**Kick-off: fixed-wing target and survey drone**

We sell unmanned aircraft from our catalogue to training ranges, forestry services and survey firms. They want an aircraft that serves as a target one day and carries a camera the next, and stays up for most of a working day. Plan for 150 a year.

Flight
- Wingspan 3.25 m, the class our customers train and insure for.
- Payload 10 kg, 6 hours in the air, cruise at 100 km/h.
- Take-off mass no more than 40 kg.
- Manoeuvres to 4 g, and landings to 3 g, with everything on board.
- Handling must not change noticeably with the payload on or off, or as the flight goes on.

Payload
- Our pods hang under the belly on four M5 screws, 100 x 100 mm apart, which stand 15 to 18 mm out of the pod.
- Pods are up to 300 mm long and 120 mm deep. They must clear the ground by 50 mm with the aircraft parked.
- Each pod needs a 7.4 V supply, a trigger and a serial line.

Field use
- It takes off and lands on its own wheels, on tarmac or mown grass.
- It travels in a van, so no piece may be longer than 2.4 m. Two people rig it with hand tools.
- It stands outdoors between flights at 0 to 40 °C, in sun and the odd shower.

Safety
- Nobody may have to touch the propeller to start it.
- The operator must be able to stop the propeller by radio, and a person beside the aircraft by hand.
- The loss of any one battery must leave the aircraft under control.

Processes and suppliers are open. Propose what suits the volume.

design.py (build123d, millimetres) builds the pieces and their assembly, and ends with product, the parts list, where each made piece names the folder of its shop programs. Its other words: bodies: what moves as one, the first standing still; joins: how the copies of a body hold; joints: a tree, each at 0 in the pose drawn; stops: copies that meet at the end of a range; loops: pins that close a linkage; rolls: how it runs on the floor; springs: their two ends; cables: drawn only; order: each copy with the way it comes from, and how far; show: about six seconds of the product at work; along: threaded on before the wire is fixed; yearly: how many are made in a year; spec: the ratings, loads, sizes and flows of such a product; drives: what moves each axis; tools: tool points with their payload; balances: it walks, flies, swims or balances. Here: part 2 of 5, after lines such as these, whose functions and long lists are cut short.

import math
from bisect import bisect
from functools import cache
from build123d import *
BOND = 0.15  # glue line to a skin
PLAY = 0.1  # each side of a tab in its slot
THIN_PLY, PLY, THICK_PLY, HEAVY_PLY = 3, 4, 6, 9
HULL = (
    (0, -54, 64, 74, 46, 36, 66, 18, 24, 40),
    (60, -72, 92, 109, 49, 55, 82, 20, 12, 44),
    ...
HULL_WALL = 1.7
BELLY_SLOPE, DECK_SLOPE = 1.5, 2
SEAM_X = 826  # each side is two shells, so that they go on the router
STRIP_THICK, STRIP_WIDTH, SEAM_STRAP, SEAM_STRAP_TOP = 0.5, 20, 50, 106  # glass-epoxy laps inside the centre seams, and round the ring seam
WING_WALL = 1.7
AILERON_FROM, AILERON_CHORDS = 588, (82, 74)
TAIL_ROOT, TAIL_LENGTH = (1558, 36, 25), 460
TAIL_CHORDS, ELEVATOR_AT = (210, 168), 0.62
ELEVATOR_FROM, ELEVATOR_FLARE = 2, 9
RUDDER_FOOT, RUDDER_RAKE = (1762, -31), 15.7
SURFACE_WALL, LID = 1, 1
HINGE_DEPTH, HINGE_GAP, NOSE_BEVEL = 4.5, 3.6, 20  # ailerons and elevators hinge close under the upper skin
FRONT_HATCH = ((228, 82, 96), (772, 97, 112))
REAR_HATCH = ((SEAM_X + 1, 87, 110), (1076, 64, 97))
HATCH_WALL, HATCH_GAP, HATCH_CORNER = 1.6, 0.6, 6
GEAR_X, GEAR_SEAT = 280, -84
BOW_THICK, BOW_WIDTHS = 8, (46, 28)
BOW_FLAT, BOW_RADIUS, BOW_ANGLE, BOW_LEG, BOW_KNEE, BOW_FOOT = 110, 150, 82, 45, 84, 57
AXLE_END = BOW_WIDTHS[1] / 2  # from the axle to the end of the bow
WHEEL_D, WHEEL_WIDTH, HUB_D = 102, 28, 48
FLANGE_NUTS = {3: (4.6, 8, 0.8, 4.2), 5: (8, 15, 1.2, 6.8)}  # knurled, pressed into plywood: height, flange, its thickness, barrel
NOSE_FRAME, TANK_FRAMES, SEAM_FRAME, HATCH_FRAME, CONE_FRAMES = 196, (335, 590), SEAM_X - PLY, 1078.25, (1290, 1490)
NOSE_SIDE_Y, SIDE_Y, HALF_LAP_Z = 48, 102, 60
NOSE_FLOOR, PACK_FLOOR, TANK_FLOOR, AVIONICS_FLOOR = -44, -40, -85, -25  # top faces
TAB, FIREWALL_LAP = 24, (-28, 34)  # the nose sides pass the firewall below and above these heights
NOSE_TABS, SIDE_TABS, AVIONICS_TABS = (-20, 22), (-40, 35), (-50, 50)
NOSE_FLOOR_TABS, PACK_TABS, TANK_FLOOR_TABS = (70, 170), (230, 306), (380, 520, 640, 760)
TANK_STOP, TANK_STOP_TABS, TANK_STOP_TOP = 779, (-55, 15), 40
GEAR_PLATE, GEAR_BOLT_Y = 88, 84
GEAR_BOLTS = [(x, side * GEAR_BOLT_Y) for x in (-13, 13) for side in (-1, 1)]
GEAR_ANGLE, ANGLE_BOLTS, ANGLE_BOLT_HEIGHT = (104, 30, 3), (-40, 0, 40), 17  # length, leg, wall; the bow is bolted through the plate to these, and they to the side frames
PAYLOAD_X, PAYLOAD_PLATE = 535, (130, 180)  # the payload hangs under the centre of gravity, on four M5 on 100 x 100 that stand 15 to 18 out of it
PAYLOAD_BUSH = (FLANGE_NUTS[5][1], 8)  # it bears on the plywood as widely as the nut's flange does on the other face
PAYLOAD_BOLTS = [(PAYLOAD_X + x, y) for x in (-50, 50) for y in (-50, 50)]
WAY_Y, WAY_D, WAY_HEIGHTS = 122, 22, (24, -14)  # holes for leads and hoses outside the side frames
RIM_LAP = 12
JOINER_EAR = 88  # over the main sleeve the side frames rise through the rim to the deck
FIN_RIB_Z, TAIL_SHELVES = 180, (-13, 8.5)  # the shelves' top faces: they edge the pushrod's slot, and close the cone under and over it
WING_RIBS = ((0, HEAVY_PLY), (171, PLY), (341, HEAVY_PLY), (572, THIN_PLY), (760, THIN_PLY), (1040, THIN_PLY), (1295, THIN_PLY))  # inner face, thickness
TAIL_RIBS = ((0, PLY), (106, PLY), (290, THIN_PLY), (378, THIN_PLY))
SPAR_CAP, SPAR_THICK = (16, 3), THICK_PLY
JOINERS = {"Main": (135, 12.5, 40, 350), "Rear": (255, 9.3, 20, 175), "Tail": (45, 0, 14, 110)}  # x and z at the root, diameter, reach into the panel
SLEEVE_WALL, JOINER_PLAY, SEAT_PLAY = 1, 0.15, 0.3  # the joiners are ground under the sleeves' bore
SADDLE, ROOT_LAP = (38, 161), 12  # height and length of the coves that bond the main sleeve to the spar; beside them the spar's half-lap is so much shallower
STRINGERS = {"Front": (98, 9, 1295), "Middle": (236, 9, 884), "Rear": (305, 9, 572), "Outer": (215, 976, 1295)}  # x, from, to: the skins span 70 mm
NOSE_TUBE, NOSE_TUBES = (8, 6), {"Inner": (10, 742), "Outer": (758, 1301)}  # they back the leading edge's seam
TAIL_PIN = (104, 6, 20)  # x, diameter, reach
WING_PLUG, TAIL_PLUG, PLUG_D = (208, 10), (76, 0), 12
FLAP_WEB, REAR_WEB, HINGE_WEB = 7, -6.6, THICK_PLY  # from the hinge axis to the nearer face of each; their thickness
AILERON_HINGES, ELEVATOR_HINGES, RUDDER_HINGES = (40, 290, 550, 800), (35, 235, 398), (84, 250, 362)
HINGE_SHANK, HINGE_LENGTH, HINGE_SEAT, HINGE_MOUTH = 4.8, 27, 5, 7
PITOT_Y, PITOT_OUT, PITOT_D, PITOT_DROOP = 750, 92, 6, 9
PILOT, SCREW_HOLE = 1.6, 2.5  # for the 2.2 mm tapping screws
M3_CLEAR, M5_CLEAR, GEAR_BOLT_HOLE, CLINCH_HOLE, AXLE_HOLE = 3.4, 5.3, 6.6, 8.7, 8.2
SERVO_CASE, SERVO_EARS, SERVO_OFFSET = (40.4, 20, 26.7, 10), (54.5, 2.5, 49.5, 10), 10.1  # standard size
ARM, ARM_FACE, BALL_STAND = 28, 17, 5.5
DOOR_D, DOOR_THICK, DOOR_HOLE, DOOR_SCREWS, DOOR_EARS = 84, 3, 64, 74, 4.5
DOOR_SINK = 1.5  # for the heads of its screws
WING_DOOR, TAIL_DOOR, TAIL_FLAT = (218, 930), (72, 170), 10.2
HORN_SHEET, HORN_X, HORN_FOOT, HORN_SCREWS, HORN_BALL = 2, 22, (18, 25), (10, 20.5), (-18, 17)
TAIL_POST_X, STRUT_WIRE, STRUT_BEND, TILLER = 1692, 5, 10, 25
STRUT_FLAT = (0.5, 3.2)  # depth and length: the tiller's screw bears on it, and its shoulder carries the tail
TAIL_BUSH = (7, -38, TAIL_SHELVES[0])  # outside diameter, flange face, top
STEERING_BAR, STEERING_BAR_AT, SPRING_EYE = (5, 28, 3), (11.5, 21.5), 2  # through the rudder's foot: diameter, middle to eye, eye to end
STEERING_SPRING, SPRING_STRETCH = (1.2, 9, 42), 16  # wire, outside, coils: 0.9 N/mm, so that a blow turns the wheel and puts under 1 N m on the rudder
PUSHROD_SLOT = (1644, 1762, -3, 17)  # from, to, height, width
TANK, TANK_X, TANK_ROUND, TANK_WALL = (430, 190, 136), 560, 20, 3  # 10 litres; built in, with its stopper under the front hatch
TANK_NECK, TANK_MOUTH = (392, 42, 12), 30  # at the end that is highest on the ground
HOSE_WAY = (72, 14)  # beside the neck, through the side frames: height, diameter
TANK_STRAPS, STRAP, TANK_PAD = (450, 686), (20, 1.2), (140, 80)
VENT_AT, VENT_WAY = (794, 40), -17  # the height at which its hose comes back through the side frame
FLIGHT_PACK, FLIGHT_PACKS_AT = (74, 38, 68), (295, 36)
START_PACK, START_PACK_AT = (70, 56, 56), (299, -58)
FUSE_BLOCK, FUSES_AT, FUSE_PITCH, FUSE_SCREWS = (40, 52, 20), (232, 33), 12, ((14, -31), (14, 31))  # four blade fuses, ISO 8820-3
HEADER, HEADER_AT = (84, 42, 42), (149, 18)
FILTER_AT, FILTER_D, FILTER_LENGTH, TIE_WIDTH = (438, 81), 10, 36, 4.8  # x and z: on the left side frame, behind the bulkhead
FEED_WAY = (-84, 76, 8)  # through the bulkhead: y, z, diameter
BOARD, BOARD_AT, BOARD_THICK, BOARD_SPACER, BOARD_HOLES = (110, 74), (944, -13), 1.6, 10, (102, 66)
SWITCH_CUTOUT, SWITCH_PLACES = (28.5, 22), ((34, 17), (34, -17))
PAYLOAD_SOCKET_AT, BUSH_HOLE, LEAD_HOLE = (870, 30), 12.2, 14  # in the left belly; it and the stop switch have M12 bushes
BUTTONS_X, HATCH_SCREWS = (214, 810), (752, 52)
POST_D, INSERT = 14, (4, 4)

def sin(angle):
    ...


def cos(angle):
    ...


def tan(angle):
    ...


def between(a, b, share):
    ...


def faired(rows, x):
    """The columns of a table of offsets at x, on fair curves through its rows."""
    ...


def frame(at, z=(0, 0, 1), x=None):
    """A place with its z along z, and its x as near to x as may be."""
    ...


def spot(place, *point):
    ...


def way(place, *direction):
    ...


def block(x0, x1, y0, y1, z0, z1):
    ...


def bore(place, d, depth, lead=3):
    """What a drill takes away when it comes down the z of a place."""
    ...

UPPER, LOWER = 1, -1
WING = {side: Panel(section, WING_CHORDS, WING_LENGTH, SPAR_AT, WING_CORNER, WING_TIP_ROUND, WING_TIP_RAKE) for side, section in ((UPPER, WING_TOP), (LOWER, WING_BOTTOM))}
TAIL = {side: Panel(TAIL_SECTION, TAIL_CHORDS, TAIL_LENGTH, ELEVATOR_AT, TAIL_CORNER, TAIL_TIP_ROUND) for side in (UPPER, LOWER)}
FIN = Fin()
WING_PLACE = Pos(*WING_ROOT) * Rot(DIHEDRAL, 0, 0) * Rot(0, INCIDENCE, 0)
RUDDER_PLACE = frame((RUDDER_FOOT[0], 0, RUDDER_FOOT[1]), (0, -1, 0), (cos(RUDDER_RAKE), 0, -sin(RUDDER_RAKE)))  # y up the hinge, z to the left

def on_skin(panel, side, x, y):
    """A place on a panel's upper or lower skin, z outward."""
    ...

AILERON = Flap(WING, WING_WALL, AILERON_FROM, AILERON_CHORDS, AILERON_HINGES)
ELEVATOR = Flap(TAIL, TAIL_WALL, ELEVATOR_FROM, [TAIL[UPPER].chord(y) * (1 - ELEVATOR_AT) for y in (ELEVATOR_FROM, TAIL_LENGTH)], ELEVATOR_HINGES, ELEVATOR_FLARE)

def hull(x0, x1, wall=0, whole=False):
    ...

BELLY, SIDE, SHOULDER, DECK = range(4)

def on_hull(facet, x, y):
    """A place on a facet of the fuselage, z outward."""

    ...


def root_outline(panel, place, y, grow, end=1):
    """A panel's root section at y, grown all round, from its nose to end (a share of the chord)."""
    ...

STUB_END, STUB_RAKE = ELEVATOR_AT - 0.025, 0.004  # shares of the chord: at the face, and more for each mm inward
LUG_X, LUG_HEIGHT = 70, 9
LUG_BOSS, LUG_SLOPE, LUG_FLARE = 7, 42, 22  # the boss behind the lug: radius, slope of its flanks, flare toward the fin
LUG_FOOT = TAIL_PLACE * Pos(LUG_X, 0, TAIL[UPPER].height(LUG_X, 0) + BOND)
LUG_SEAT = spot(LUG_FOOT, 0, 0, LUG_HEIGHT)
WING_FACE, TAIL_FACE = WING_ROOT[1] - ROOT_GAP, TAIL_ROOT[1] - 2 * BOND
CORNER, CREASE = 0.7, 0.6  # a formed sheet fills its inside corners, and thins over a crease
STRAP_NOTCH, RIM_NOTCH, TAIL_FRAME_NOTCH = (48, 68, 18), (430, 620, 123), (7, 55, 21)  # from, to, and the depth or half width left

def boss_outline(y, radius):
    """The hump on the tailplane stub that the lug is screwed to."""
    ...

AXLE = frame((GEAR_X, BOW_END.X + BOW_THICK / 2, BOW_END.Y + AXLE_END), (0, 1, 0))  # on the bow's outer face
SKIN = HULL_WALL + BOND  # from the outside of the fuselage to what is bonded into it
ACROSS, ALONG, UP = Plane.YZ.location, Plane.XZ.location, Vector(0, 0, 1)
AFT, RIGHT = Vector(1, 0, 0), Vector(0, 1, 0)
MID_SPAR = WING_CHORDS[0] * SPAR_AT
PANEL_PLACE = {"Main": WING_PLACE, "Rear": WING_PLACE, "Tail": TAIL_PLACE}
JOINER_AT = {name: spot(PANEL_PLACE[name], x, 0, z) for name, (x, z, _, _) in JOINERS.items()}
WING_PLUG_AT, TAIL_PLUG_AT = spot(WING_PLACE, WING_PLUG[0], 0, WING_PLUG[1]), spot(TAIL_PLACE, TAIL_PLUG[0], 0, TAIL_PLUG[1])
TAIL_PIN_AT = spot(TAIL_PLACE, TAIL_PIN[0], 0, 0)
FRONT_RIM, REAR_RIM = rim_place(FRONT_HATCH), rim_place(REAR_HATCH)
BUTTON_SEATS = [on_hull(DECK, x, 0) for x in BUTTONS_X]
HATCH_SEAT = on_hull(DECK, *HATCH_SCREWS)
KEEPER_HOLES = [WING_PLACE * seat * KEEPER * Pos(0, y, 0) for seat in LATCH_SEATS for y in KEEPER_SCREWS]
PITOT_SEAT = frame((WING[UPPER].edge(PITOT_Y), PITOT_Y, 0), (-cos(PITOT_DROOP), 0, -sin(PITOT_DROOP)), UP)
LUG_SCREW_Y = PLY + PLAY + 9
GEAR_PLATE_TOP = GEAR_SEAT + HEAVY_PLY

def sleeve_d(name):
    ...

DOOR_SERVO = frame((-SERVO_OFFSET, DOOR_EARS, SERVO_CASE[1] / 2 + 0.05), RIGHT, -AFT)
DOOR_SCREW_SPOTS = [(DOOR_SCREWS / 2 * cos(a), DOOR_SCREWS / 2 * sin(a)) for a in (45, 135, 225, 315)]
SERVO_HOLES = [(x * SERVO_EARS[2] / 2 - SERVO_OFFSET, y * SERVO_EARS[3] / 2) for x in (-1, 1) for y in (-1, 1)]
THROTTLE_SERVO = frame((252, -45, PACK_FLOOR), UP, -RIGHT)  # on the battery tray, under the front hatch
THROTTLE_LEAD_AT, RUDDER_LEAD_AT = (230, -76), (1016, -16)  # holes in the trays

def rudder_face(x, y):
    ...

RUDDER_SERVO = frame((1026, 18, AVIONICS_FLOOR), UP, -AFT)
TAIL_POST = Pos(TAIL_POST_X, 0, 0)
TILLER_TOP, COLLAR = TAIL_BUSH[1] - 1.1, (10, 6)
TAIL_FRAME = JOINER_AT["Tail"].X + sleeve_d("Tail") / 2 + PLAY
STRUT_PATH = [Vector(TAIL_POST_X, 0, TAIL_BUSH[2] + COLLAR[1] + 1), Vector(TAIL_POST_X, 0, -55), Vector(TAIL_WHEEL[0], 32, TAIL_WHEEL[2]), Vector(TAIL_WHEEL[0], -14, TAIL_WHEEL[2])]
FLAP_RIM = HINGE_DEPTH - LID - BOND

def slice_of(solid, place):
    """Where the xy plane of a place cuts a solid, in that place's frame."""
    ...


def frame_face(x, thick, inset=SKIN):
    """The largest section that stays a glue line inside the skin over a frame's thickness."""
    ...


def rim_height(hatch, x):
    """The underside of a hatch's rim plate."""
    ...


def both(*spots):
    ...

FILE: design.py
@cache
def make_nose_side():
    with BuildPart() as side:
        with BuildSketch():
            add(slice_of(hull(-8, 230, SKIN, True), Pos(0, NOSE_SIDE_Y + PLY / 2, 0) * ALONG))
            with Locations((NOSE_FRAME / 2, 0)):
                Rectangle(NOSE_FRAME, 300, mode=Mode.INTERSECT)
            with Locations((0, sum(FIREWALL_LAP) / 2)):
                Rectangle(2 * HEAVY_PLY, FIREWALL_LAP[1] - FIREWALL_LAP[0], mode=Mode.SUBTRACT)
            with Locations(*[(NOSE_FRAME, z) for z in NOSE_TABS]):
                Rectangle(2 * PLY, TAB)
            with Locations(*[(x, NOSE_FLOOR - PLY / 2) for x in NOSE_FLOOR_TABS]):
                Rectangle(TAB + 2 * PLAY, PLY + 2 * PLAY, mode=Mode.SUBTRACT)
            with Locations((150, 55)):
                RectangleRounded(60, 40, 10, mode=Mode.SUBTRACT)
            with Locations((70, -14)):
                RectangleRounded(70, 30, 10, mode=Mode.SUBTRACT)
        extrude(amount=PLY / 2, both=True)
    return side.part


def strap_slots(at, width, breadth=STRAP[0]):
    """Two slots, for a strap round something so wide."""
    with BuildSketch() as slots:
        with Locations(at), GridLocations(0, width + PLY - 1, 1, 2):
            Rectangle(breadth + 2, PLY)
    return slots.sketch


def make_nose_floor():
    with BuildPart() as floor:
        with BuildSketch():
            with Locations(((30 + NOSE_FRAME) / 2, 0)):
                Rectangle(NOSE_FRAME - 30, 2 * NOSE_SIDE_Y - PLY)
            with Locations(*[(x, 0) for x in NOSE_FLOOR_TABS]):
                Rectangle(TAB, 2 * NOSE_SIDE_Y + PLY)
            add(strap_slots(HEADER_AT, HEADER[1]), mode=Mode.SUBTRACT)
        extrude(amount=PLY / 2, both=True)
    return floor.part


def make_nose_frame():
    with BuildPart() as bulkhead:
        with BuildSketch():
            add(frame_face(NOSE_FRAME, PLY))
            with Locations(*both(*((NOSE_SIDE_Y, z) for z in NOSE_TABS), *((SIDE_Y, z) for z in SIDE_TABS))):
                Rectangle(PLY + 2 * PLAY, TAB + 2 * PLAY, mode=Mode.SUBTRACT)
            with Locations((0, 18)):
                RectangleRounded(80, 124, 6, mode=Mode.SUBTRACT)
            with Locations(*both((75, 4))):
                RectangleRounded(34, 124, 12, mode=Mode.SUBTRACT)
            with Locations(*both(*((WAY_Y - 2, z) for z in WAY_HEIGHTS))):
                Circle(WAY_D / 2 - 2, mode=Mode.SUBTRACT)
        extrude(amount=PLY / 2, both=True)
    return bulkhead.part


def tank_frame_face(x, thick):
    """A frame's section under the hatch rim, with the ways for leads and hoses."""
    with BuildSketch() as face:
        add(frame_face(x, thick))
        with Locations((0, rim_height(FRONT_HATCH, x) + 50)):
            Rectangle(400, 100, mode=Mode.SUBTRACT)
        with Locations(*both(*((WAY_Y, z) for z in WAY_HEIGHTS))):
            Circle(WAY_D / 2, mode=Mode.SUBTRACT)
    return face.sketch


def make_front_tank_frame():
    """A bulkhead, half-lapped into the side frames: it stops the tank, and walls it off from the packs."""
    with BuildPart() as bulkhead:
        with BuildSketch():
            add(tank_frame_face(TANK_FRAMES[0], THICK_PLY))
            with Locations(*both((SIDE_Y, HALF_LAP_Z - 100))):
                Rectangle(PLY + 2 * PLAY, 200, mode=Mode.SUBTRACT)
            with Locations(FEED_WAY[:2]):
                Circle(FEED_WAY[2] / 2, mode=Mode.SUBTRACT)
        extrude(amount=THICK_PLY / 2, both=True)
    return bulkhead.part


def make_rear_tank_frame():
    """A bridge over the tank, half-lapped into the side frames."""
    with BuildPart() as bridge:
        with BuildSketch():
            add(tank_frame_face(TANK_FRAMES[1], PLY))
            with Locations((0, HALF_LAP_Z - 100)):
                Rectangle(2 * (SIDE_Y + PLY / 2 + PLAY), 200, mode=Mode.SUBTRACT)
            with Locations((0, HALF_LAP_Z)):
                RectangleRounded(170, 40, 12, mode=Mode.SUBTRACT)
        extrude(amount=PLY / 2, both=True)
    return bridge.part


def make_tank_stop():
    with BuildPart() as stop:
        with BuildSketch():
            with Locations((0, (TANK_STOP_TOP + TANK_FLOOR - PLY) / 2)):
                Rectangle(2 * SIDE_Y - PLY, TANK_STOP_TOP - TANK_FLOOR + PLY)
            with Locations(*[(0, z) for z in TANK_STOP_TABS]):
                Rectangle(2 * SIDE_Y + PLY, TAB)
        extrude(amount=PLY / 2, both=True)
    return stop.part


REAR_RIM_WIDTHS = [w + 9 for _, w, _ in REAR_HATCH]


def seam_frame(x):
    with BuildPart() as bulkhead:
        with BuildSketch():
            add(frame_face(x, PLY, SKIN + STRIP_THICK))
            with Locations((0, rim_height(REAR_HATCH, SEAM_X + PLY) + 50)):
                Rectangle(2 * (REAR_RIM_WIDTHS[0] + 2 * PLAY), 100, mode=Mode.SUBTRACT)
            with Locations(*both(*((SIDE_Y, z) for z in SIDE_TABS))):
                Rectangle(PLY + 2 * PLAY, TAB + 2 * PLAY, mode=Mode.SUBTRACT)
            with Locations(*[(y, AVIONICS_FLOOR - PLY / 2) for y in AVIONICS_TABS]):
                Rectangle(TAB + 2 * PLAY, PLY + 2 * PLAY, mode=Mode.SUBTRACT)
            with Locations((0, 36)):
                RectangleRounded(176, 100, 16, mode=Mode.SUBTRACT)
            with Locations((0, -60)):
                RectangleRounded(176, 40, 16, mode=Mode.SUBTRACT)
            with Locations(*both(*((WAY_Y, z) for z in WAY_HEIGHTS))):
                Circle(WAY_D / 2, mode=Mode.SUBTRACT)
        extrude(amount=PLY / 2, both=True)
    return bulkhead.part


def make_front_seam_frame():
    return seam_frame(SEAM_FRAME)


def make_rear_seam_frame():
    return seam_frame(SEAM_X)


def make_hatch_frame():
    with BuildPart() as bulkhead:
        with BuildSketch():
            add(frame_face(HATCH_FRAME, PLY))
            with Locations(*[(y, AVIONICS_FLOOR - PLY / 2) for y in AVIONICS_TABS]):
                Rectangle(TAB + 2 * PLAY, PLY + 2 * PLAY, mode=Mode.SUBTRACT)
            with Locations((0, 30)):
                RectangleRounded(160, 94, 26, mode=Mode.SUBTRACT)
            with Locations((0, -51)):
                RectangleRounded(150, 24, 11, mode=Mode.SUBTRACT)
        extrude(amount=PLY / 2, both=True)
    return bulkhead.part


def cone_frame(x, rim):
    with BuildPart() as ring:
        with BuildSketch():
            add(frame_face(x, PLY))
            keel, bilge, _, _, _, crown = faired(HULL, x)[:6]
            with Locations((0, (keel + crown) / 2 - 12)):
                RectangleRounded(2 * bilge - rim, crown - keel - 52, 16, mode=Mode.SUBTRACT)
        extrude(amount=PLY / 2, both=True)
    return ring.part


def make_front_cone_frame():
    return cone_frame(CONE_FRAMES[0], 26)


def make_rear_cone_frame():
    return cone_frame(CONE_FRAMES[1], 18)


@cache
def make_side_frame():
    x0, x1, strap = NOSE_FRAME + PLY, SEAM_FRAME, SEAM_X - SEAM_STRAP / 2 - 1
    ear = [JOINER_AT["Main"].X + reach * JOINER_EAR / 2 for reach in (1, -1)]
    top = [(x, rim_height(FRONT_HATCH, x)) for x in (x1, *ear, x0)]
    foot = [(x, on_hull(BELLY, x, SIDE_Y + PLY / 2).position.Z + SKIN + STRIP_THICK + PLAY) for x in (strap, x1)]
    with BuildPart() as side:
        with BuildSketch():
            add(slice_of(hull(x0 - 20, x1 + 20, SKIN, True), Pos(0, SIDE_Y + PLY / 2, 0) * ALONG))
            Polygon((x0, -200), (strap, -200), *foot, *top[:2], *((x, 200) for x in ear), *top[2:], align=None, mode=Mode.INTERSECT)
            with Locations(*[((NOSE_FRAME + SEAM_X + PLY) / 2, z) for z in SIDE_TABS]):
                Rectangle(SEAM_X + PLY - NOSE_FRAME, TAB)
            for x, thick in zip(TANK_FRAMES, (THICK_PLY, PLY)):
                with Locations((x + thick / 2, HALF_LAP_Z + 50)):
                    Rectangle(thick + 2 * PLAY, 100, mode=Mode.SUBTRACT)
            with Locations(*[(x, PACK_FLOOR - PLY / 2) for x in PACK_TABS], *[(x, TANK_FLOOR - PLY / 2) for x in TANK_FLOOR_TABS]):
                Rectangle(TAB + 2 * PLAY, PLY + 2 * PLAY, mode=Mode.SUBTRACT)
            with Locations(*[(TANK_STOP + PLY / 2, z) for z in TANK_STOP_TABS]):
                Rectangle(PLY + 2 * PLAY, TAB + 2 * PLAY, mode=Mode.SUBTRACT)
            with Locations((GEAR_X, GEAR_PLATE_TOP - 25)):
                Rectangle(GEAR_PLATE + 2 * PLAY, 50, mode=Mode.SUBTRACT)
            with Locations(*[(GEAR_X + x, GEAR_PLATE_TOP + ANGLE_BOLT_HEIGHT) for x in ANGLE_BOLTS]):
                Circle(M5_CLEAR / 2, mode=Mode.SUBTRACT)
            for name in ("Main", "Rear"):
                with Locations((JOINER_AT[name].X, JOINER_AT[name].Z)):
                    Circle((sleeve_d(name) + SEAT_PLAY) / 2, mode=Mode.SUBTRACT)
            with Locations((TANK_NECK[0], HOSE_WAY[0]), (VENT_AT[0] + 2, VENT_WAY)):
                Circle(HOSE_WAY[1] / 2, mode=Mode.SUBTRACT)
            add(strap_slots(FILTER_AT, FILTER_D, TIE_WIDTH), mode=Mode.SUBTRACT)
            for x, z, width, height in ((268, 16, 90, 84), (420, -2, 110, 116), (530, -20, 70, 80), (652, -16, 84, 90), (740, 16, 52, 150)):
                with Locations((x, z)):
                    RectangleRounded(width, height, 20, mode=Mode.SUBTRACT)
        extrude(amount=PLY / 2, both=True)
    return side.part


def make_tank_floor():
    with BuildPart() as floor:
        with BuildSketch():
            with Locations((TANK_X, 0)):
                Rectangle(TANK_STOP - TANK_FRAMES[0] - THICK_PLY - 2 * PLAY, 2 * SIDE_Y - PLY)
            with Locations(*[(x, 0) for x in TANK_FLOOR_TABS]):
                Rectangle(TAB, 2 * SIDE_Y + PLY)
            with Locations(*[(x, side * (TANK[1] / 2 + 10)) for x in TANK_STRAPS for side in (1, -1)]):
                Rectangle(STRAP[0] + 2, 20, mode=Mode.SUBTRACT)
            with Locations((PAYLOAD_X, 0)), GridLocations(250, 84, 2, 2):
                RectangleRounded(100, 56, 16, mode=Mode.SUBTRACT)
            with Locations(*PAYLOAD_BOLTS):
                Circle(FLANGE_NUTS[5][1] / 2 + 0.5, mode=Mode.SUBTRACT)
        extrude(amount=PLY / 2, both=True)
    return floor.part


def make_payload_plate():
    with BuildPart() as plate:
        with BuildSketch():
            with Locations((PAYLOAD_X, 0)):
                RectangleRounded(*PAYLOAD_PLATE, 6)
                RectangleRounded(70, 70, 16, mode=Mode.SUBTRACT)
            with Locations(*PAYLOAD_BOLTS):
                Circle(FLANGE_NUTS[5][3] / 2, mode=Mode.SUBTRACT)
        extrude(amount=HEAVY_PLY / 2, both=True)
    return plate.part


@cache
def make_payload_bush():
    return tube(PAYLOAD_BUSH[0], M5_CLEAR, PAYLOAD_BUSH[1])


def servo_opening(servo=Pos(SERVO_OFFSET, 0)):
    """The cut-out and the pilot holes for a servo that stands upright."""
    with BuildSketch() as cut:
        with Locations(Pos(0, 0, -servo.position.Z) * servo):
            with Locations((-SERVO_OFFSET, 0)):
                Rectangle(SERVO_CASE[0] + 0.5, SERVO_CASE[1] + 0.5)
            with Locations(*SERVO_HOLES):
                Circle(PILOT / 2)
    return cut.sketch


@cache
def make_servo_doubler():
    with BuildPart() as doubler:
        with BuildSketch():
            RectangleRounded(SERVO_EARS[0] + 10, SERVO_CASE[1] + 12, 4)
            add(servo_opening(), mode=Mode.SUBTRACT)
        extrude(amount=THICK_PLY / 2, both=True)
    return doubler.part


def make_battery_tray():
    x0, x1 = NOSE_FRAME + PLY, TANK_FRAMES[0]
    with BuildPart() as tray:
        with BuildSketch():
            with Locations(((x0 + x1) / 2, 0)):
                Rectangle(x1 - x0, 2 * SIDE_Y - PLY)
            with Locations(*[(x, 0) for x in PACK_TABS]):
                Rectangle(TAB, 2 * SIDE_Y + PLY)
            add([strap_slots(FLIGHT_PACKS_AT, 2 * FLIGHT_PACK[1]), strap_slots(START_PACK_AT, START_PACK[1])], mode=Mode.SUBTRACT)
            add(servo_opening(THROTTLE_SERVO), mode=Mode.SUBTRACT)
            with Locations(THROTTLE_LEAD_AT):
                Circle(LEAD_HOLE / 2, mode=Mode.SUBTRACT)
            with Locations(FUSES_AT), Locations(*FUSE_SCREWS):
                Circle(FLANGE_NUTS[3][3] / 2, mode=Mode.SUBTRACT)
        extrude(amount=PLY / 2, both=True)
    return tray.part


def make_gear_plate():
    with BuildPart() as plate:
        with BuildSketch():
            Rectangle(GEAR_PLATE, 2 * SIDE_Y + PLY)
            with Locations(*GEAR_BOLTS):
                Circle(GEAR_BOLT_HOLE / 2, mode=Mode.SUBTRACT)
        extrude(amount=HEAVY_PLY / 2, both=True)
    return plate.part


ANGLE_NUT_SEATS = [Pos(x, SIDE_Y - PLY / 2 - y, GEAR_ANGLE[2]) for x, y in GEAR_BOLTS if y > 0]
ANGLE_BOLT_SEATS = [frame((x, GEAR_ANGLE[2], ANGLE_BOLT_HEIGHT), RIGHT) for x in ANGLE_BOLTS]


@cache
def make_gear_angle():
    """Its heel lies along x; one leg runs along y on the gear plate, and the other up the side frame."""
    length, leg, wall = GEAR_ANGLE
    with BuildPart() as angle:
        with BuildSketch(Plane.YZ):
            Polygon((0, 0), (leg, 0), (leg, wall), (wall, wall), (wall, leg), (0, leg), align=None)
        extrude(amount=length / 2, both=True)
        with Locations(*ANGLE_NUT_SEATS):
            Hole(CLINCH_HOLE / 2, wall)
        with Locations(*ANGLE_BOLT_SEATS):
            Hole(M5_CLEAR / 2, wall)
    return angle.part


BOARD_SCREWS = [(BOARD_AT[0] + x * BOARD_HOLES[0] / 2, BOARD_AT[1] + y * BOARD_HOLES[1] / 2) for x in (-1, 1) for y in (-1, 1)]


def make_avionics_tray():
    x0, x1 = SEAM_X + PLY, HATCH_FRAME
    with BuildPart() as tray:
        with BuildSketch():
            with Locations(((x0 + x1) / 2, 0)):
                Rectangle(x1 - x0, 176)
            with Locations(*[((SEAM_FRAME + x1 + PLY) / 2, y) for y in AVIONICS_TABS]):
                Rectangle(x1 + PLY - SEAM_FRAME, TAB)
            add(servo_opening(RUDDER_SERVO), mode=Mode.SUBTRACT)
            with Locations(*BOARD_SCREWS):
                Circle(M3_CLEAR / 2, mode=Mode.SUBTRACT)
            with Locations(RUDDER_LEAD_AT, (PAYLOAD_SOCKET_AT[0], -PAYLOAD_SOCKET_AT[1])):
                Circle(LEAD_HOLE / 2, mode=Mode.SUBTRACT)
        extrude(amount=PLY / 2, both=True)
    return tray.part


def make_front_rim():
    stations = (NOSE_FRAME + PLY + BOND, SEAM_FRAME - BOND, JOINER_AT["Main"].X, *RIM_NOTCH[:2])
    x0, x1, ear, notch0, notch1 = (spot(FRONT_RIM.inverse(), x, 0, rim_height(FRONT_HATCH, x) + THIN_PLY / 2).X for x in stations)
    (start, w0, _), (_, w1, _) = FRONT_HATCH
    with BuildPart() as rim:
        with BuildSketch():
            add(slice_of(hull(NOSE_FRAME - 20, SEAM_X + 20, SKIN, True), FRONT_RIM))
            with Locations(((x0 + x1) / 2, 0)):
                Rectangle(x1 - x0, 400, mode=Mode.INTERSECT)
            with BuildSketch(mode=Mode.SUBTRACT) as hole:
                end = HATCH_SCREWS[0] - start - POST_D
                Polygon((RIM_LAP, RIM_LAP - w0), (end, RIM_LAP - w1), (end, w1 - RIM_LAP), (RIM_LAP, w0 - RIM_LAP), align=None)
                fillet(hole.vertices(), 8)
            with Locations((ear, SIDE_Y), (ear, -SIDE_Y)):
                Rectangle(JOINER_EAR + 4 * PLAY, PLY + 2 * PLAY, mode=Mode.SUBTRACT)
            with Locations(*[((notch0 + notch1) / 2, side * (RIM_NOTCH[2] + 10)) for side in (1, -1)]):
                Rectangle(notch1 - notch0, 20, mode=Mode.SUBTRACT)
        extrude(amount=THIN_PLY / 2, both=True)
    return rim.part


def make_rear_rim():
    x0, x1 = (spot(REAR_RIM.inverse(), x, 0, rim_height(REAR_HATCH, x) + THIN_PLY / 2).X for x in (SEAM_FRAME + BOND, HATCH_FRAME - BOND))
    w0, w1 = REAR_RIM_WIDTHS[0], REAR_RIM_WIDTHS[1] - 3
    with BuildPart() as rim:
        with BuildSketch():
            Polygon((x0, -w0), (x1, -w1), (x1, w1), (x0, w0), align=None)
            with BuildSketch(mode=Mode.SUBTRACT) as hole:
                Polygon((58, 26 - w0), (x1 - RIM_LAP, 18 - w1), (x1 - RIM_LAP, w1 - 18), (58, w0 - 26), align=None)
                fillet(hole.vertices(), 14)
            with Locations(*SWITCH_PLACES):
                Rectangle(*SWITCH_CUTOUT, mode=Mode.SUBTRACT)
        extrude(amount=THIN_PLY / 2, both=True)
    return rim.part


def rib_face(outline):
    face = Face(Wire((ALONG.inverse() * outline).edges()))
    return face if face.normal_at().Z > 0 else -face


WING_STUB_RIB = Pos(0, WING_FACE - SKIN - HEAVY_PLY / 2, 0) * ALONG


def keeper_pilots():
    return [(WING_STUB_RIB.inverse() * place, PILOT, 11) for place in KEEPER_HOLES]


@cache
def make_wing_stub_rib():
    with BuildPart() as rib:
        with BuildSketch():
            add(rib_face(root_outline(WING, WING_PLACE, 0, -HULL_WALL - CORNER, 0.88)))
            for at, d in [(JOINER_AT[name], sleeve_d(name)) for name in ("Main", "Rear")] + [(WING_PLUG_AT, PLUG_D)]:
                with Locations((at.X, at.Z)):
                    Circle((d + SEAT_PLAY) / 2, mode=Mode.SUBTRACT)
        extrude(amount=HEAVY_PLY / 2, both=True)
        add([bore(*hole) for hole in keeper_pilots()], mode=Mode.SUBTRACT)
    return rib.part


@cache
def make_tail_stub_rib():
    inset = HULL_WALL + 2
    edge = [(x, TAIL[UPPER].room(x, 0, inset)) for x in (between(7, STUB_END * TAIL_CHORDS[0] - inset, (k / 12) ** 1.6) for k in range(13))]
    with BuildPart() as rib:
        with BuildSketch(Plane.XY.offset(-PLY / 2)):
            with BuildLine():
                top, bottom = (Spline(*[(TAIL_ROOT[0] + x, TAIL_ROOT[2] + side * z) for x, z in edge]) for side in (UPPER, LOWER))
                Line(top @ 0, bottom @ 0)
                Line(top @ 1, bottom @ 1)
            make_face()
            add(rib_face(boss_outline(0, LUG_BOSS - 2.8)))
            for at, d in ((JOINER_AT["Tail"], sleeve_d("Tail") + SEAT_PLAY), (TAIL_PLUG_AT, PLUG_D + SEAT_PLAY), (TAIL_PIN_AT, TAIL_PIN[1] + SEAT_PLAY), (LUG_SEAT, FLANGE_NUTS[3][3])):
                with Locations((at.X, at.Z)):
                    Circle(d / 2, mode=Mode.SUBTRACT)
        extrude(amount=PLY)
    return rib.part


FIN_POST_X = -HINGE_GAP - SKIN - 2.4 - THIN_PLY / 2
FIN_POST = RUDDER_PLACE * frame((FIN_POST_X, 0, 0), AFT, -UP)  # x to the right, y up the hinge


def tail_room():
    return hull(CONE_FRAMES[1] + 100, HULL[-1][0], SKIN, True)


def make_tail_frame():
    """It stands against the tailplane's sleeve, and takes the shelves."""
    (_, _, z, width), (low, high, half) = PUSHROD_SLOT, TAIL_FRAME_NOTCH
    with BuildPart() as bulkhead:
        with BuildSketch():
            add(frame_face(TAIL_FRAME, PLY))
            with Locations((-9, z)):
                RectangleRounded(width + 2, width + 1, 6, mode=Mode.SUBTRACT)
            with Locations((0, 62)):
                SlotOverall(52, 20, rotation=90, mode=Mode.SUBTRACT)
            with Locations(*both((half + 10, (low + high) / 2))):
                Rectangle(20, high - low, mode=Mode.SUBTRACT)
        extrude(amount=PLY / 2, both=True)
    return bulkhead.part


def tail_shelf(top):
    """From the tail frame to the fin post, and from skin to skin."""
    under = top - THIN_PLY
    x0, x1 = TAIL_FRAME + PLY + PLAY, FIN.hinge(under) + (FIN_POST_X - THIN_PLY / 2) / cos(RUDDER_RAKE) - PLAY
    with BuildPart() as shelf:
        with BuildSketch():
            add(slice_of(tail_room(), Pos(0, 0, under)))
            with Locations(((x0 + x1) / 2, 0)):
                Rectangle(x1 - x0, 100, mode=Mode.INTERSECT)
            if top == TAIL_BUSH[2]:
                with Locations(TAIL_POST):
                    Circle((TAIL_BUSH[0] + SEAT_PLAY) / 2, mode=Mode.SUBTRACT)
        extrude(amount=THIN_PLY / 2, both=True)
    return shelf.part


def make_lower_tail_shelf():
    return tail_shelf(TAIL_SHELVES[0])


def make_upper_tail_shelf():
    return tail_shelf(TAIL_SHELVES[1])


def make_fin_post():
    """From the fin's tip down to the keel."""
    edge = [(min(FIN.room(point.X, point.Z, SKIN) for point in (spot(FIN_POST, 0, y, z) for z in (-THIN_PLY / 2, THIN_PLY / 2))), y) for y in (66, 220, 372)]
    with BuildPart() as post:
        with BuildSketch():
            add(slice_of(tail_room(), FIN_POST * Pos(0, 0, THIN_PLY / 2)))
            with Locations((0, edge[0][1] + 150)):
                Rectangle(100, 200, mode=Mode.SUBTRACT)
            Polygon(*edge, *((-x, y) for x, y in edge[::-1]), align=None)
            with Locations(*[(0, y) for y in RUDDER_HINGES]):
                Circle(HINGE_SEAT / 2, mode=Mode.SUBTRACT)
        extrude(amount=THIN_PLY / 2, both=True)
    return post.part


def make_fin_rib():
    end = FIN.hinge(FIN_RIB_Z) + (FIN_POST_X - THIN_PLY / 2) / cos(RUDDER_RAKE) - 0.55
    start = FIN.edge(FIN_RIB_Z) + 12
    edge = [(x, min(FIN.room(x, FIN_RIB_Z + z, SKIN) for z in (-THIN_PLY / 2, THIN_PLY / 2))) for x in (between(start, end, (k / 10) ** 1.5) for k in range(11))]
    with BuildPart() as rib:
        with BuildSketch():
            with BuildLine():
                right, other = Spline(*edge), Spline(*((x, -y) for x, y in edge))
                Line(right @ 0, other @ 0)
                Line(right @ 1, other @ 1)
            make_face()
        extrude(amount=THIN_PLY / 2, both=True)
    return rib.part


def make_tail_block():
    with BuildPart() as bearer:
        add(hull(TAIL_POST_X - 20, TAIL_POST_X + 20, SKIN, True))
        add(block(TAIL_POST_X - 12, TAIL_POST_X + 12, -30, 30, -60, TAIL_BUSH[2] - THIN_PLY), mode=Mode.INTERSECT)
        with Locations((TAIL_POST_X, 0, TAIL_BUSH[2])):
            Hole((TAIL_BUSH[0] + SEAT_PLAY) / 2, 40)
    return bearer.part


def post_frame(seat, under):
    """A post under a seat on the deck: its frame on its top, x the way the rim falls off, its height and the slope of its foot."""
    top = seat * Pos(0, 0, -under)
    up, rim = way(top, 0, 0, 1), way(FRONT_RIM, 0, 0, 1)
    return frame(top.position, up, rim - up * rim.dot(up)), (top.position - FRONT_RIM.position).dot(rim) / up.dot(rim), up.get_angle(rim)


POST_UNDER = round(SKIN + POST_D / 2 * tan(DECK_SLOPE), 1)
POSTS = [post_frame(seat, POST_UNDER) for seat in BUTTON_SEATS] + [post_frame(HATCH_SEAT, HATCH_WALL + 0.1)]


def deck_post(k):
    _, height, slope = POSTS[k]
    with BuildPart() as post:
        Cylinder(POST_D / 2, height + 3, align=(Align.CENTER, Align.CENTER, Align.MAX))
        split(bisect_by=Plane((0, 0, PLAY - height), z_dir=(sin(slope), 0, cos(slope))))
        Hole(INSERT[0] / 2, 7)
    return post.part


def make_front_button_post():
    return deck_post(0)


def make_rear_button_post():
    return deck_post(1)


def make_hatch_post():
    return deck_post(2)


BUTTON, BUTTON_GRIP = (-14, 26, 12, 5), (24, 4, 10)  # from, to, width, thickness; length, thickness, height
BUTTON_LIFT, FRICTION_RING, RING_ROOM = 0.5, (5, 1.5), 1.2  # an O-ring under the button, squeezed by a fifth
BUTTON_BUSH = (4, 3.2, round(POST_UNDER + BUTTON_LIFT + BUTTON[3], 2))  # the screw is tightened on this, and the button turns round it


@cache
def make_turn_button():
    with BuildPart() as button:
        with BuildSketch():
            with Locations(((BUTTON[0] + BUTTON[1]) / 2, 0)):
                SlotOverall(BUTTON[1] - BUTTON[0], BUTTON[2])
        extrude(amount=BUTTON[3])
        with BuildSketch():
            with Locations((12, 0)):
                SlotOverall(*BUTTON_GRIP[:2], rotation=90)
        extrude(amount=BUTTON_GRIP[2])
        with Locations((0, 0, BUTTON[3])):
            Hole((BUTTON_BUSH[0] + 0.4) / 2)
        Cylinder(FRICTION_RING[0] / 2 + FRICTION_RING[1] + 0.4, 2 * (RING_ROOM - BUTTON_LIFT), mode=Mode.SUBTRACT)
    return button.part


@cache
def make_button_bush():
    return tube(*BUTTON_BUSH)


# ---------------------------------------------------------------- wing and tailplane structure


def inside(flap, side, x, y):
    return side * flap.panel[side].room(x, y, flap.wall + BOND)


def cap_place(side, y):
    """The middle of a spar cap, z outward."""
    return on_skin(WING, side, MID_SPAR, y) * Pos(0, 0, -WING_WALL - BOND - (0.08 if side == UPPER else 0) - SPAR_CAP[1] / 2)


SPAR_ENDS = (WING_RIBS[0][1], sum(WING_RIBS[-1]) + 6)


def rib_place(y, thick):
    return Pos(0, y + thick / 2, 0) * ALONG


def rib_end(flap, y):
    """x where a rib ends: at the rear web, or where the skins close up."""
    if y < flap.start - 4:
        return flap.panel[UPPER].tail(y) - 42
    start, run = spot(flap.level, REAR_WEB - HINGE_WEB - PLAY, 0, 0), way(flap.level, 0, 1, 0)
    return start.X + run.X * (y - start.Y) / run.Y


@cache
def nose_tube_at(y):
    """The middle of a tube that lies in the leading edge against both skins."""
    reach = WING_WALL + BOND + NOSE_TUBE[0] / 2
    ahead, behind = WING[UPPER].edge(y), WING[UPPER].edge(y) + 2 * reach
    for _ in range(14):
        x = (ahead + behind) / 2
        ahead, behind = (ahead, x) if WING[UPPER].room(x, y, reach) + WING[LOWER].room(x, y, reach) > 0 else (x, behind)
    return Vector(behind, y, (WING[UPPER].room(behind, y, reach) - WING[LOWER].room(behind, y, reach)) / 2)


def nose_tube_in_rib(y):
    """Where a nose tube passes a rib, if one does."""
    for ends in NOSE_TUBES.values():
        if ends[0] < y < ends[1]:
            return between(*map(nose_tube_at, ends), (y - ends[0]) / (ends[1] - ends[0]))


def rib_start(flap, y):
    """x where a rib starts: in a cove behind the wing's nose tube, or close to the skin."""
    if flap is AILERON and (middle := nose_tube_in_rib(y)):
        return middle.X + NOSE_TUBE[0] / 4
    return flap.panel[UPPER].edge(y) + flap.wall + 2.5


def rib_outline(flap, y, thick):
    start, end = rib_start(flap, y + thick), rib_end(flap, y + thick)
    with BuildSketch() as outline:
        with BuildLine():
            top, bottom = (Spline(*[(x, inside(flap, side, x, y + thick)) for x in (between(start, end, (k / 22) ** 1.8) for k in range(23))]) for side in (UPPER, LOWER))
            Line(top @ 0, bottom @ 0)
            Line(top @ 1, bottom @ 1)
        make_face()
    return outline.sketch


def joiner_in_rib(name, y):
    """Where a sleeve passes a rib."""
    own = PANEL_PLACE[name].inverse()
    start, run = spot(own, *JOINER_AT[name]), way(own, 0, 1, 0)
    point = start + run * ((y - start.Y) / run.Y)
    return point.X, point.Z

def wing_middle(x, y):
    return (inside(AILERON, UPPER, x, y) + inside(AILERON, LOWER, x, y)) / 2


LEAD_WAY, AIR_WAY = 208, 128  # x of the holes that the leads and the air hoses run through


def spar_lap(k):
    """The height at which a rib and the spar's web meet in their half-lap."""
    return wing_middle(MID_SPAR, WING_RIBS[k][0]) + ROOT_LAP * (sum(WING_RIBS[k]) < JOINERS["Main"][3])


@cache
def wing_rib(k):
    y, thick = WING_RIBS[k]
    outline, nose = rib_outline(AILERON, y, thick), WING[UPPER].edge(y)
    with BuildPart() as rib:
        with BuildSketch():
            add(outline)
            sleeves = [name for name in ("Main", "Rear") if y < JOINERS[name][3]]
            for name in sleeves:
                with Locations(joiner_in_rib(name, y + thick / 2)):
                    Circle((sleeve_d(name) + SEAT_PLAY) / 2, mode=Mode.SUBTRACT)
            if k:
                for side in (UPPER, LOWER):
                    cap = cap_place(side, y + thick / 2)
                    with Locations(Pos(cap.position.X, cap.position.Z) * Rot(0, 0, -math.degrees(math.atan2(*tuple(way(cap, 0, 0, 1))[::2])))), Locations((0, 3)):
                        Rectangle(SPAR_CAP[0] + 2 * PLAY, SPAR_CAP[1] + 6 + 2 * PLAY, mode=Mode.SUBTRACT)
                with Locations((MID_SPAR, spar_lap(k) - 25)):
                    Rectangle(SPAR_THICK + 2 * PLAY, 50, mode=Mode.SUBTRACT)
                for x, start, end in STRINGERS.values():
                    if start < y < end:
                        with Locations((x, wing_middle(x, y) - 25)):
                            Rectangle(THIN_PLY + 2 * PLAY, 50, mode=Mode.SUBTRACT)
                cove = nose_tube_in_rib(y + thick)
                with Locations((cove.X, cove.Z)):
                    Circle((NOSE_TUBE[0] + PLAY) / 2, mode=Mode.SUBTRACT)
                ends = (nose + 24, STRINGERS["Front"][0] - 8)
                windows = [(sum(ends) / 2, ends[1] - ends[0])] + [(AIR_WAY, 40)] * (not sleeves) + [(LEAD_WAY, 40)] * (y < WING_DOOR[1])
                for x, length in windows:
                    with Locations((x, wing_middle(x, y))):
                        SlotOverall(length, WING[UPPER].chord(y) * 0.05, mode=Mode.SUBTRACT)
            else:
                with Locations(WING_PLUG):
                    Circle((PLUG_D + SEAT_PLAY) / 2, mode=Mode.SUBTRACT)
        extrude(amount=thick / 2, both=True)
    return rib.part


def make_wing_root_rib():
    return wing_rib(0)


def make_wing_rib_a():
    return wing_rib(1)


def make_wing_rib_b():
    return wing_rib(2)


def make_wing_rib_c():
    return wing_rib(3)


def make_wing_rib_d():
    return wing_rib(4)


def make_wing_rib_e():
    return wing_rib(5)


def make_wing_tip_rib():
    return wing_rib(6)


AIR_CROSSING = WING_DOOR[1] - 90  # y where the air hoses pass the spar


@cache
def make_spar_web():
    edge = {side: [(y, cap_place(side, y).position.Z - side * (SPAR_CAP[1] / 2 + 0.2)) for y in SPAR_ENDS] for side in (UPPER, LOWER)}
    with BuildPart() as web:
        with BuildSketch():
            Polygon(*edge[LOWER], *edge[UPPER][::-1], align=None)
            for k, (y, thick) in enumerate(WING_RIBS[1:], 1):
                with Locations((y + thick / 2, spar_lap(k) + 25)):
                    Rectangle(thick + 2 * PLAY, 50, mode=Mode.SUBTRACT)
            with Locations((AIR_CROSSING, wing_middle(MID_SPAR, AIR_CROSSING))):
                Circle(6, mode=Mode.SUBTRACT)
        extrude(amount=SPAR_THICK / 2, both=True)
    return web.part


SADDLE_LIP, SADDLE_BACK, SADDLE_COVE = 12.5, MID_SPAR - SPAR_THICK / 2 - JOINERS["Main"][0] - BOND, sleeve_d("Main") / 2 + 0.05  # all from the sleeve's axis


@cache
def make_sleeve_saddle():
    height, length = SADDLE
    with BuildPart() as saddle:
        with BuildSketch():
            with Locations((SADDLE_LIP, 0)):
                Rectangle(SADDLE_BACK - SADDLE_LIP, height, align=(Align.MIN, Align.CENTER))
            Circle(SADDLE_COVE, mode=Mode.SUBTRACT)
        extrude(amount=length)
    return saddle.part


def stringer(name):
    """A web from skin to skin, half-lapped into the ribs from below, with windows between them."""
    x, start, end = STRINGERS[name]
    stations = [between(start + PLAY, end - PLAY, k / 6) for k in range(7)]
    laps = [(y, thick) for y, thick in WING_RIBS if start < y < end]
    bays = zip([start] + [y + thick for y, thick in laps], [y for y, _ in laps] + [end])
    with BuildPart() as web:
        with BuildSketch():
            with BuildLine():
                top, bottom = (Spline(*[(y, side * min(side * inside(AILERON, side, x + face, y) for face in (-THIN_PLY / 2, THIN_PLY / 2))) for y in stations]) for side in (UPPER, LOWER))
                Line(top @ 0, bottom @ 0)
                Line(top @ 1, bottom @ 1)
            make_face()
            for y, thick in laps:
                with Locations((y + thick / 2, wing_middle(x, y) + 25)):
                    Rectangle(thick + 2 * PLAY, 50, mode=Mode.SUBTRACT)
            for y0, y1 in bays:
                count = round((y1 - y0) / 64)
                for y in (between(y0, y1, (k + 0.5) / count) for k in range(count)):
                    with Locations((y, wing_middle(x, y))):
                        SlotOverall((y1 - y0) / count - 14, 1.1 * (inside(AILERON, UPPER, x, y) - wing_middle(x, y)), mode=Mode.SUBTRACT)
        extrude(amount=THIN_PLY / 2, both=True)
    return web.part


def make_front_stringer():
    return stringer("Front")


def make_middle_stringer():
    return stringer("Middle")


def make_rear_stringer():
    return stringer("Rear")


def make_outer_stringer():
    return stringer("Outer")


def nose_tube_length(name):
    start, end = NOSE_TUBES[name]
    return end - start


def make_inner_nose_tube():
    return tube(*NOSE_TUBE, nose_tube_length("Inner"))


def make_outer_nose_tube():
    return tube(*NOSE_TUBE, nose_tube_length("Outer"))


def rear_web_place(flap):
    return flap.level * Pos(REAR_WEB - HINGE_WEB / 2, 0, 0) * ACROSS


def hinge_seats(hinges):
    """Open seats for the hinge shanks; the skin closes them."""
    with BuildSketch() as seats:
        with Locations(*[(y, 5) for y in hinges]):
            SlotCenterToCenter(10, HINGE_SEAT, rotation=90)
    return seats.sketch


def rear_web(flap, start):
    place, edge = rear_web_place(flap), {}
    for side in (UPPER, LOWER):
        spots = [spot(place, y, 0, HINGE_WEB / 2) for y in (start, flap.hinges[-1] + 14)]
        edge[side] = [tuple(spot(place.inverse(), p.X, p.Y, inside(flap, side, p.X, p.Y)))[:2] for p in spots]
    with BuildPart() as web:
        with BuildSketch():
            Polygon(*edge[LOWER], *edge[UPPER][::-1], align=None)
            add(hinge_seats(flap.hinges), mode=Mode.SUBTRACT)
        extrude(amount=HINGE_WEB / 2, both=True)
    return web.part


def make_wing_rear_web():
    return rear_web(AILERON, sum(WING_RIBS[3]) - AILERON_FROM + 1.3)


def make_tail_rear_web():
    return rear_web(ELEVATOR, -ELEVATOR_FROM)


def flap_web(flap):
    ends = (6, flap.hinges[-1] + 20)
    with BuildPart() as web:
        with BuildSketch():
            Polygon(*[(y, flap.depth(FLAP_WEB + HINGE_WEB, y) + SURFACE_WALL + 0.2) for y in ends], *[(y, FLAP_RIM) for y in ends[::-1]], align=None)
            add(hinge_seats(flap.hinges), mode=Mode.SUBTRACT)
        extrude(amount=HINGE_WEB / 2, both=True)
    return web.part


def make_aileron_web():
    return flap_web(AILERON)


def make_elevator_web():
    return flap_web(ELEVATOR)


def make_rudder_web():
    edge = [(rudder_face(FLAP_WEB + PLY, y) - SURFACE_WALL - BOND, y) for y in (24, 376)]
    with BuildPart() as web:
        with BuildSketch():
            Polygon(*edge, *((-x, y) for x, y in edge[::-1]), align=None)
            with Locations(*[(0, y) for y in RUDDER_HINGES]):
                Circle(HINGE_SEAT / 2, mode=Mode.SUBTRACT)
        extrude(amount=PLY / 2, both=True)
    return web.part


@cache
def tail_rib(k):
    y, thick = TAIL_RIBS[k]
    outline = rib_outline(ELEVATOR, y, thick)
    holes = [(JOINERS["Tail"][0], sleeve_d("Tail") + SEAT_PLAY)] * (k < 2) + ([(TAIL_PLUG[0], PLUG_D + SEAT_PLAY), (TAIL_PIN[0], TAIL_PIN[1] + SEAT_PLAY)] if k == 0 else [(TAIL_PLUG[0], 13)])
    with BuildPart() as rib:
        with BuildSketch():
            add(outline)
            for x, d in holes:
                with Locations((x, 0)):
                    Circle(d / 2, mode=Mode.SUBTRACT)
        extrude(amount=thick / 2, both=True)
    return rib.part


def make_tail_root_rib():
    return tail_rib(0)


def make_tail_rib_a():
    return tail_rib(1)


def make_tail_rib_b():
    return tail_rib(2)


def make_tail_tip_rib():
    return tail_rib(3)


BACKING = (28, 15, HORN_SCREWS[1] - HORN_SCREWS[0])  # length, width, pitch of its screws


@cache
def make_backing_block():
    with BuildPart() as backing:
        Box(*BACKING[:2], THICK_PLY)
        with Locations((0, 0, THICK_PLY / 2)), GridLocations(BACKING[2], 0, 2, 1):
            Hole(PILOT / 2)
    return backing.part


@cache
def make_lug_block():
    with BuildPart() as backing:
        Box(16, 18, PLY)
        with Locations((0, 0, PLY / 2)):
            Hole(FLANGE_NUTS[3][3] / 2)
    return backing.part


@cache
def make_door_ring():
    with BuildPart() as ring:
        with BuildSketch():
            Circle(DOOR_D / 2)
            Circle(DOOR_HOLE / 2, mode=Mode.SUBTRACT)
            with Locations(*DOOR_SCREW_SPOTS):
                Circle(PILOT / 2, mode=Mode.SUBTRACT)
        extrude(amount=THICK_PLY / 2, both=True)
    return ring.part


PITOT_BLOCK = PITOT_SEAT * Pos(0, 0, -24)


def make_pitot_block():
    half, at = WING_RIBS[4][0] - PLAY - PITOT_Y, PITOT_BLOCK.position
    low, high = (inside(AILERON, side, at.X - PLY, PITOT_Y + half) - at.Z for side in (LOWER, UPPER))
    with BuildPart() as bearer:
        with BuildSketch():
            Polygon((low, -half), (high, -half), (high, half), (low, half), align=None)
            Circle((PITOT_D + 0.2) / 2, mode=Mode.SUBTRACT)
        extrude(amount=PLY / 2, both=True)
    return bearer.part


def sleeve_length(name, in_panel):
    return JOINERS[name][3] if in_panel else 2 * (TAIL_FACE if name == "Tail" else WING_FACE)


def tube(outside, inner, length):
    with BuildPart() as piece:
        with BuildSketch():
            Circle(outside / 2)
            if inner:
                Circle(inner / 2, mode=Mode.SUBTRACT)
        extrude(amount=length)
    return piece.part


def sleeve(name, in_panel):
    return tube(sleeve_d(name), JOINERS[name][2], sleeve_length(name, in_panel))


def make_main_centre_sleeve():
    return sleeve("Main", False)


def make_rear_centre_sleeve():
    return sleeve("Rear", False)


def make_tail_centre_sleeve():
    return sleeve("Tail", False)


def make_main_sleeve():
    return sleeve("Main", True)


def make_rear_sleeve():
    return sleeve("Rear", True)


def make_tail_sleeve():
    return sleeve("Tail", True)


def sleeve_stop(name):
    with BuildPart() as stop:
        Cylinder(sleeve_d(name) / 2, THIN_PLY, align=(Align.CENTER, Align.CENTER, Align.MIN))
    return stop.part


def make_main_sleeve_stop():
    return sleeve_stop("Main")


def make_rear_sleeve_stop():
    return sleeve_stop("Rear")


def make_tail_sleeve_stop():
    return sleeve_stop("Tail")


def servo_door(on_left):
    """A round door with the two lugs that its servo lies against."""
    with BuildPart() as door:
        Cylinder(DOOR_D / 2, DOOR_THICK, align=(Align.CENTER, Align.CENTER, Align.MAX))
        with Locations(*[(side * (SERVO_CASE[0] / 2 + 4.75), DOOR_EARS - 4, 0) for side in (1, -1)]):
            Box(9, 8, 19, align=(Align.CENTER, Align.CENTER, Align.MIN))
        add([bore(DOOR_SERVO * Pos(x, y, 0), 1.7, 9, 0) for x, y in SERVO_HOLES], mode=Mode.SUBTRACT)
        with BuildSketch():
            with Locations((-SERVO_OFFSET, DOOR_EARS + ARM_FACE - 1.5)):
                SlotOverall(30, 5)
        extrude(amount=-DOOR_THICK, mode=Mode.SUBTRACT)
        with Locations(*[frame((x, y, -DOOR_THICK), -UP) for x, y in DOOR_SCREW_SPOTS]):
            CounterBoreHole(SCREW_HOLE / 2, 4.6 / 2, DOOR_SINK, DOOR_THICK)
        if on_left:
            mirror(about=Plane.XZ, mode=Mode.REPLACE)
    return door.part


@cache
def make_right_servo_door():
    return servo_door(False)


@cache
def make_left_servo_door():
    return servo_door(True)


def angle_bracket(width, foot, screws, hole, upright):
    """Sheet bent to a right angle: the foot lies on z = 0 and runs along +y, the upright stands behind y = 0."""
    t = HORN_SHEET
    with BuildPart() as bracket:
        with BuildSketch(Plane.YZ):
            with BuildLine():
                Polyline((t, t), (foot, t), (foot, 0), (t, 0))
                RadiusArc((t, 0), (-t, 2 * t), 2 * t)
                Line((-t, 2 * t), (0, 2 * t))
                RadiusArc((0, 2 * t), (t, t), -t)
            make_face()
        extrude(amount=width / 2, both=True)
        extrude(Plane.XZ * upright, amount=t, dir=(0, -1, 0))
        with Locations(*[(0, y, t) for y in screws]):
            Hole(hole / 2)
    return bracket.part


def horn_upright():
    half, knee = HORN_FOOT[0] / 2, 2 * HORN_SHEET
    with BuildSketch() as upright:
        with BuildLine():
            Polyline((-half, knee + 3), (half, knee + 3), (half, knee + 6))
            CenterArc(HORN_BALL, 5.5, 0, 360)
        make_hull()
        with Locations((0, knee + 2)):
            Rectangle(2 * half, 4)
        with Locations(HORN_BALL):
            Circle(3.1 / 2, mode=Mode.SUBTRACT)
    return upright.sketch


@cache
def make_right_horn():
    return angle_bracket(*HORN_FOOT, HORN_SCREWS, SCREW_HOLE, horn_upright())


@cache
def make_left_horn():
    with BuildPart() as horn:
        add(make_right_horn())
        mirror(about=Plane.XZ, mode=Mode.REPLACE)
    return horn.part


LUG_WIDTH, LUG_LENGTH = 22, 17


def lug_upright():
    with BuildSketch() as upright:
        half, knee = LUG_WIDTH / 2, 2 * HORN_SHEET
        Polygon((-half, knee), (half, knee), (half, knee + 4), (0, knee + 17), (-half, knee + 4), align=None)
        fillet(upright.vertices().sort_by(Axis.Y)[-1], 4)
        with Locations((0, LUG_HEIGHT)):
            Circle(M3_CLEAR / 2, mode=Mode.SUBTRACT)
    return upright.sketch


LUG_PLACE = LUG_FOOT * Pos(0, TAIL_FACE - TAIL_ROOT[1] + 0.05 + HORN_SHEET, 0)
LUG_HOLE = LUG_FOOT.position.Y + LUG_SCREW_Y - LUG_PLACE.position.Y


@cache
def make_tail_lug():
    return angle_bracket(LUG_WIDTH, LUG_LENGTH, [LUG_HOLE], M3_CLEAR, lug_upright())


# ---------------------------------------------------------------- undercarriage

BOW_RUNS = ((BOW_FLAT, 0), (BOW_RADIUS * math.radians(BOW_ANGLE), BOW_ANGLE), (BOW_LEG, 0), (BOW_KNEE * math.radians(90 - BOW_ANGLE), 90 - BOW_ANGLE), (BOW_FOOT, 0))  # length and turn, along the middle of the sheet


def bow_width(run):
    return between(*BOW_WIDTHS, min(max((run - BOW_FLAT) / sum(length for length, _ in BOW_RUNS[1:4]), 0), 1))


def make_gear_bow():
    place, run, parts = frame((0, 0, -BOW_THICK / 2), RIGHT), 0, []
    for length, turn in BOW_RUNS:
        steps, sections = max(round(turn / 8), 2 if turn else 1), []
        for k in range(steps + 1):
            radius = length / math.radians(turn or 1)
            here = place * (Pos(0, radius, 0) * Rot(-turn * k / steps, 0, 0) * Pos(0, -radius, 0) if turn else Pos(0, 0, length * k))
            sections.append(Wire.make_rect(bow_width(run + length * k / steps), BOW_THICK, Plane(here)))
        parts.append(Solid.make_loft(sections, ruled=not turn))
        place, run = here, run + length
    axle = Plane.XZ.offset(-AXLE.position.Y - 1).shift_origin((0, AXLE.position.Y + 1, AXLE.position.Z - GEAR_SEAT))
    with BuildPart() as bow:
        add(parts)
        with BuildSketch(axle):
            with Locations((0, -AXLE_END)):
                Rectangle(BOW_WIDTHS[1] + 2, 2 * AXLE_END)
            Circle(AXLE_END, mode=Mode.SUBTRACT)
            Circle(AXLE_HOLE / 2)
        extrude(amount=BOW_THICK + 2, mode=Mode.SUBTRACT)
        mirror(about=Plane.XZ)
        with Locations(*[(x, y, 0) for x, y in GEAR_BOLTS]):
            Hole(GEAR_BOLT_HOLE / 2, BOW_THICK)
    return bow.part


HUB_WIDTH, HUB_HOLES = 24, (5, 29, 8)  # holes: count, circle, diameter
HUB_SEAT, HUB_FLANGE = 42, 3
BEARING = (8, 16, 5, 18, 1.1)  # F688: bore, outside, width, flange and its width
AXLE_SPACER, SPACER_D, SPACER_BORE = 4, 10.4, 8.1
SEAT_D, HUB_CHAMFER = BEARING[1] - 0.012, 0.3  # a light press; the flanges locate the bearings
HUB_SPACER = HUB_WIDTH - 2 * (BEARING[2] - BEARING[4])  # the axle bolt clamps through the inner rings and this


@cache
def make_wheel_hub():
    with BuildPart() as hub:
        Cylinder(HUB_D / 2, HUB_WIDTH, align=(Align.CENTER, Align.CENTER, Align.MIN))
        with BuildSketch(Plane.XY.offset(HUB_FLANGE)):
            Circle(HUB_D)
            Circle(HUB_SEAT / 2, mode=Mode.SUBTRACT)
        extrude(amount=HUB_WIDTH - 2 * HUB_FLANGE, mode=Mode.SUBTRACT)
        with Locations((0, 0, HUB_WIDTH)):
            Hole(SEAT_D / 2)
        chamfer([edge for edge in hub.edges().filter_by(GeomType.CIRCLE) if edge.center().Z > HUB_WIDTH - 0.1 or edge.center().Z < 0.1], HUB_CHAMFER)
        with Locations((0, 0, HUB_WIDTH)), PolarLocations(HUB_HOLES[1] / 2, HUB_HOLES[0]):
            Hole(HUB_HOLES[2] / 2)
    return hub.part


@cache
def make_axle_spacer():
    return tube(SPACER_D, SPACER_BORE, AXLE_SPACER)


@cache
def make_hub_spacer():
    return tube(SPACER_D, SPACER_BORE, HUB_SPACER)


FLAT_AT = TILLER_TOP - COLLAR[1] / 2
STRUT_FLAT_ROOM = (TAIL_POST_X - STRUT_WIRE, TAIL_POST_X + STRUT_WIRE, STRUT_WIRE / 2 - STRUT_FLAT[0], STRUT_WIRE, FLAT_AT - STRUT_FLAT[1] / 2, FLAT_AT + STRUT_FLAT[1] / 2)


def make_tail_strut():
    with BuildPart() as strut:
        with BuildLine():
            path = FilletPolyline(*STRUT_PATH, radius=STRUT_BEND)
        with BuildSketch(Plane(STRUT_PATH[0])):
            Circle(STRUT_WIRE / 2)
        sweep(path=path)
        add(block(*STRUT_FLAT_ROOM), mode=Mode.SUBTRACT)
    return strut.part


def steering_eyes():
    return [frame((0, STEERING_BAR[0] / 2, side * STEERING_BAR[1]), RIGHT) for side in (1, -1)]


def make_steering_bar():
    d, eye, end = STEERING_BAR
    with BuildPart() as bar:
        Cylinder(d / 2, 2 * (eye + end))
        add([bore(place, SPRING_EYE, d) for place in steering_eyes()], mode=Mode.SUBTRACT)
    return bar.part


STEERING_BAR_PLACE = RUDDER_PLACE * Pos(*STEERING_BAR_AT, 0)
SPRING_ENDS = (Vector(TAIL_POST_X, TILLER, TILLER_TOP - COLLAR[1] + 0.7), spot(STEERING_BAR_PLACE, 0, 0, -STEERING_BAR[1]))  # the right one's eyes
SPRING_HOOK = 3.2  # from an eye to where the spring leaves the arm
SPRING_LENGTH = round((SPRING_ENDS[1] - SPRING_ENDS[0]).length - 2 * SPRING_HOOK, 1)


@cache
def make_steering_spring():
    wire, outside, _ = STEERING_SPRING
    return tube(outside, outside - 2 * wire, SPRING_LENGTH)
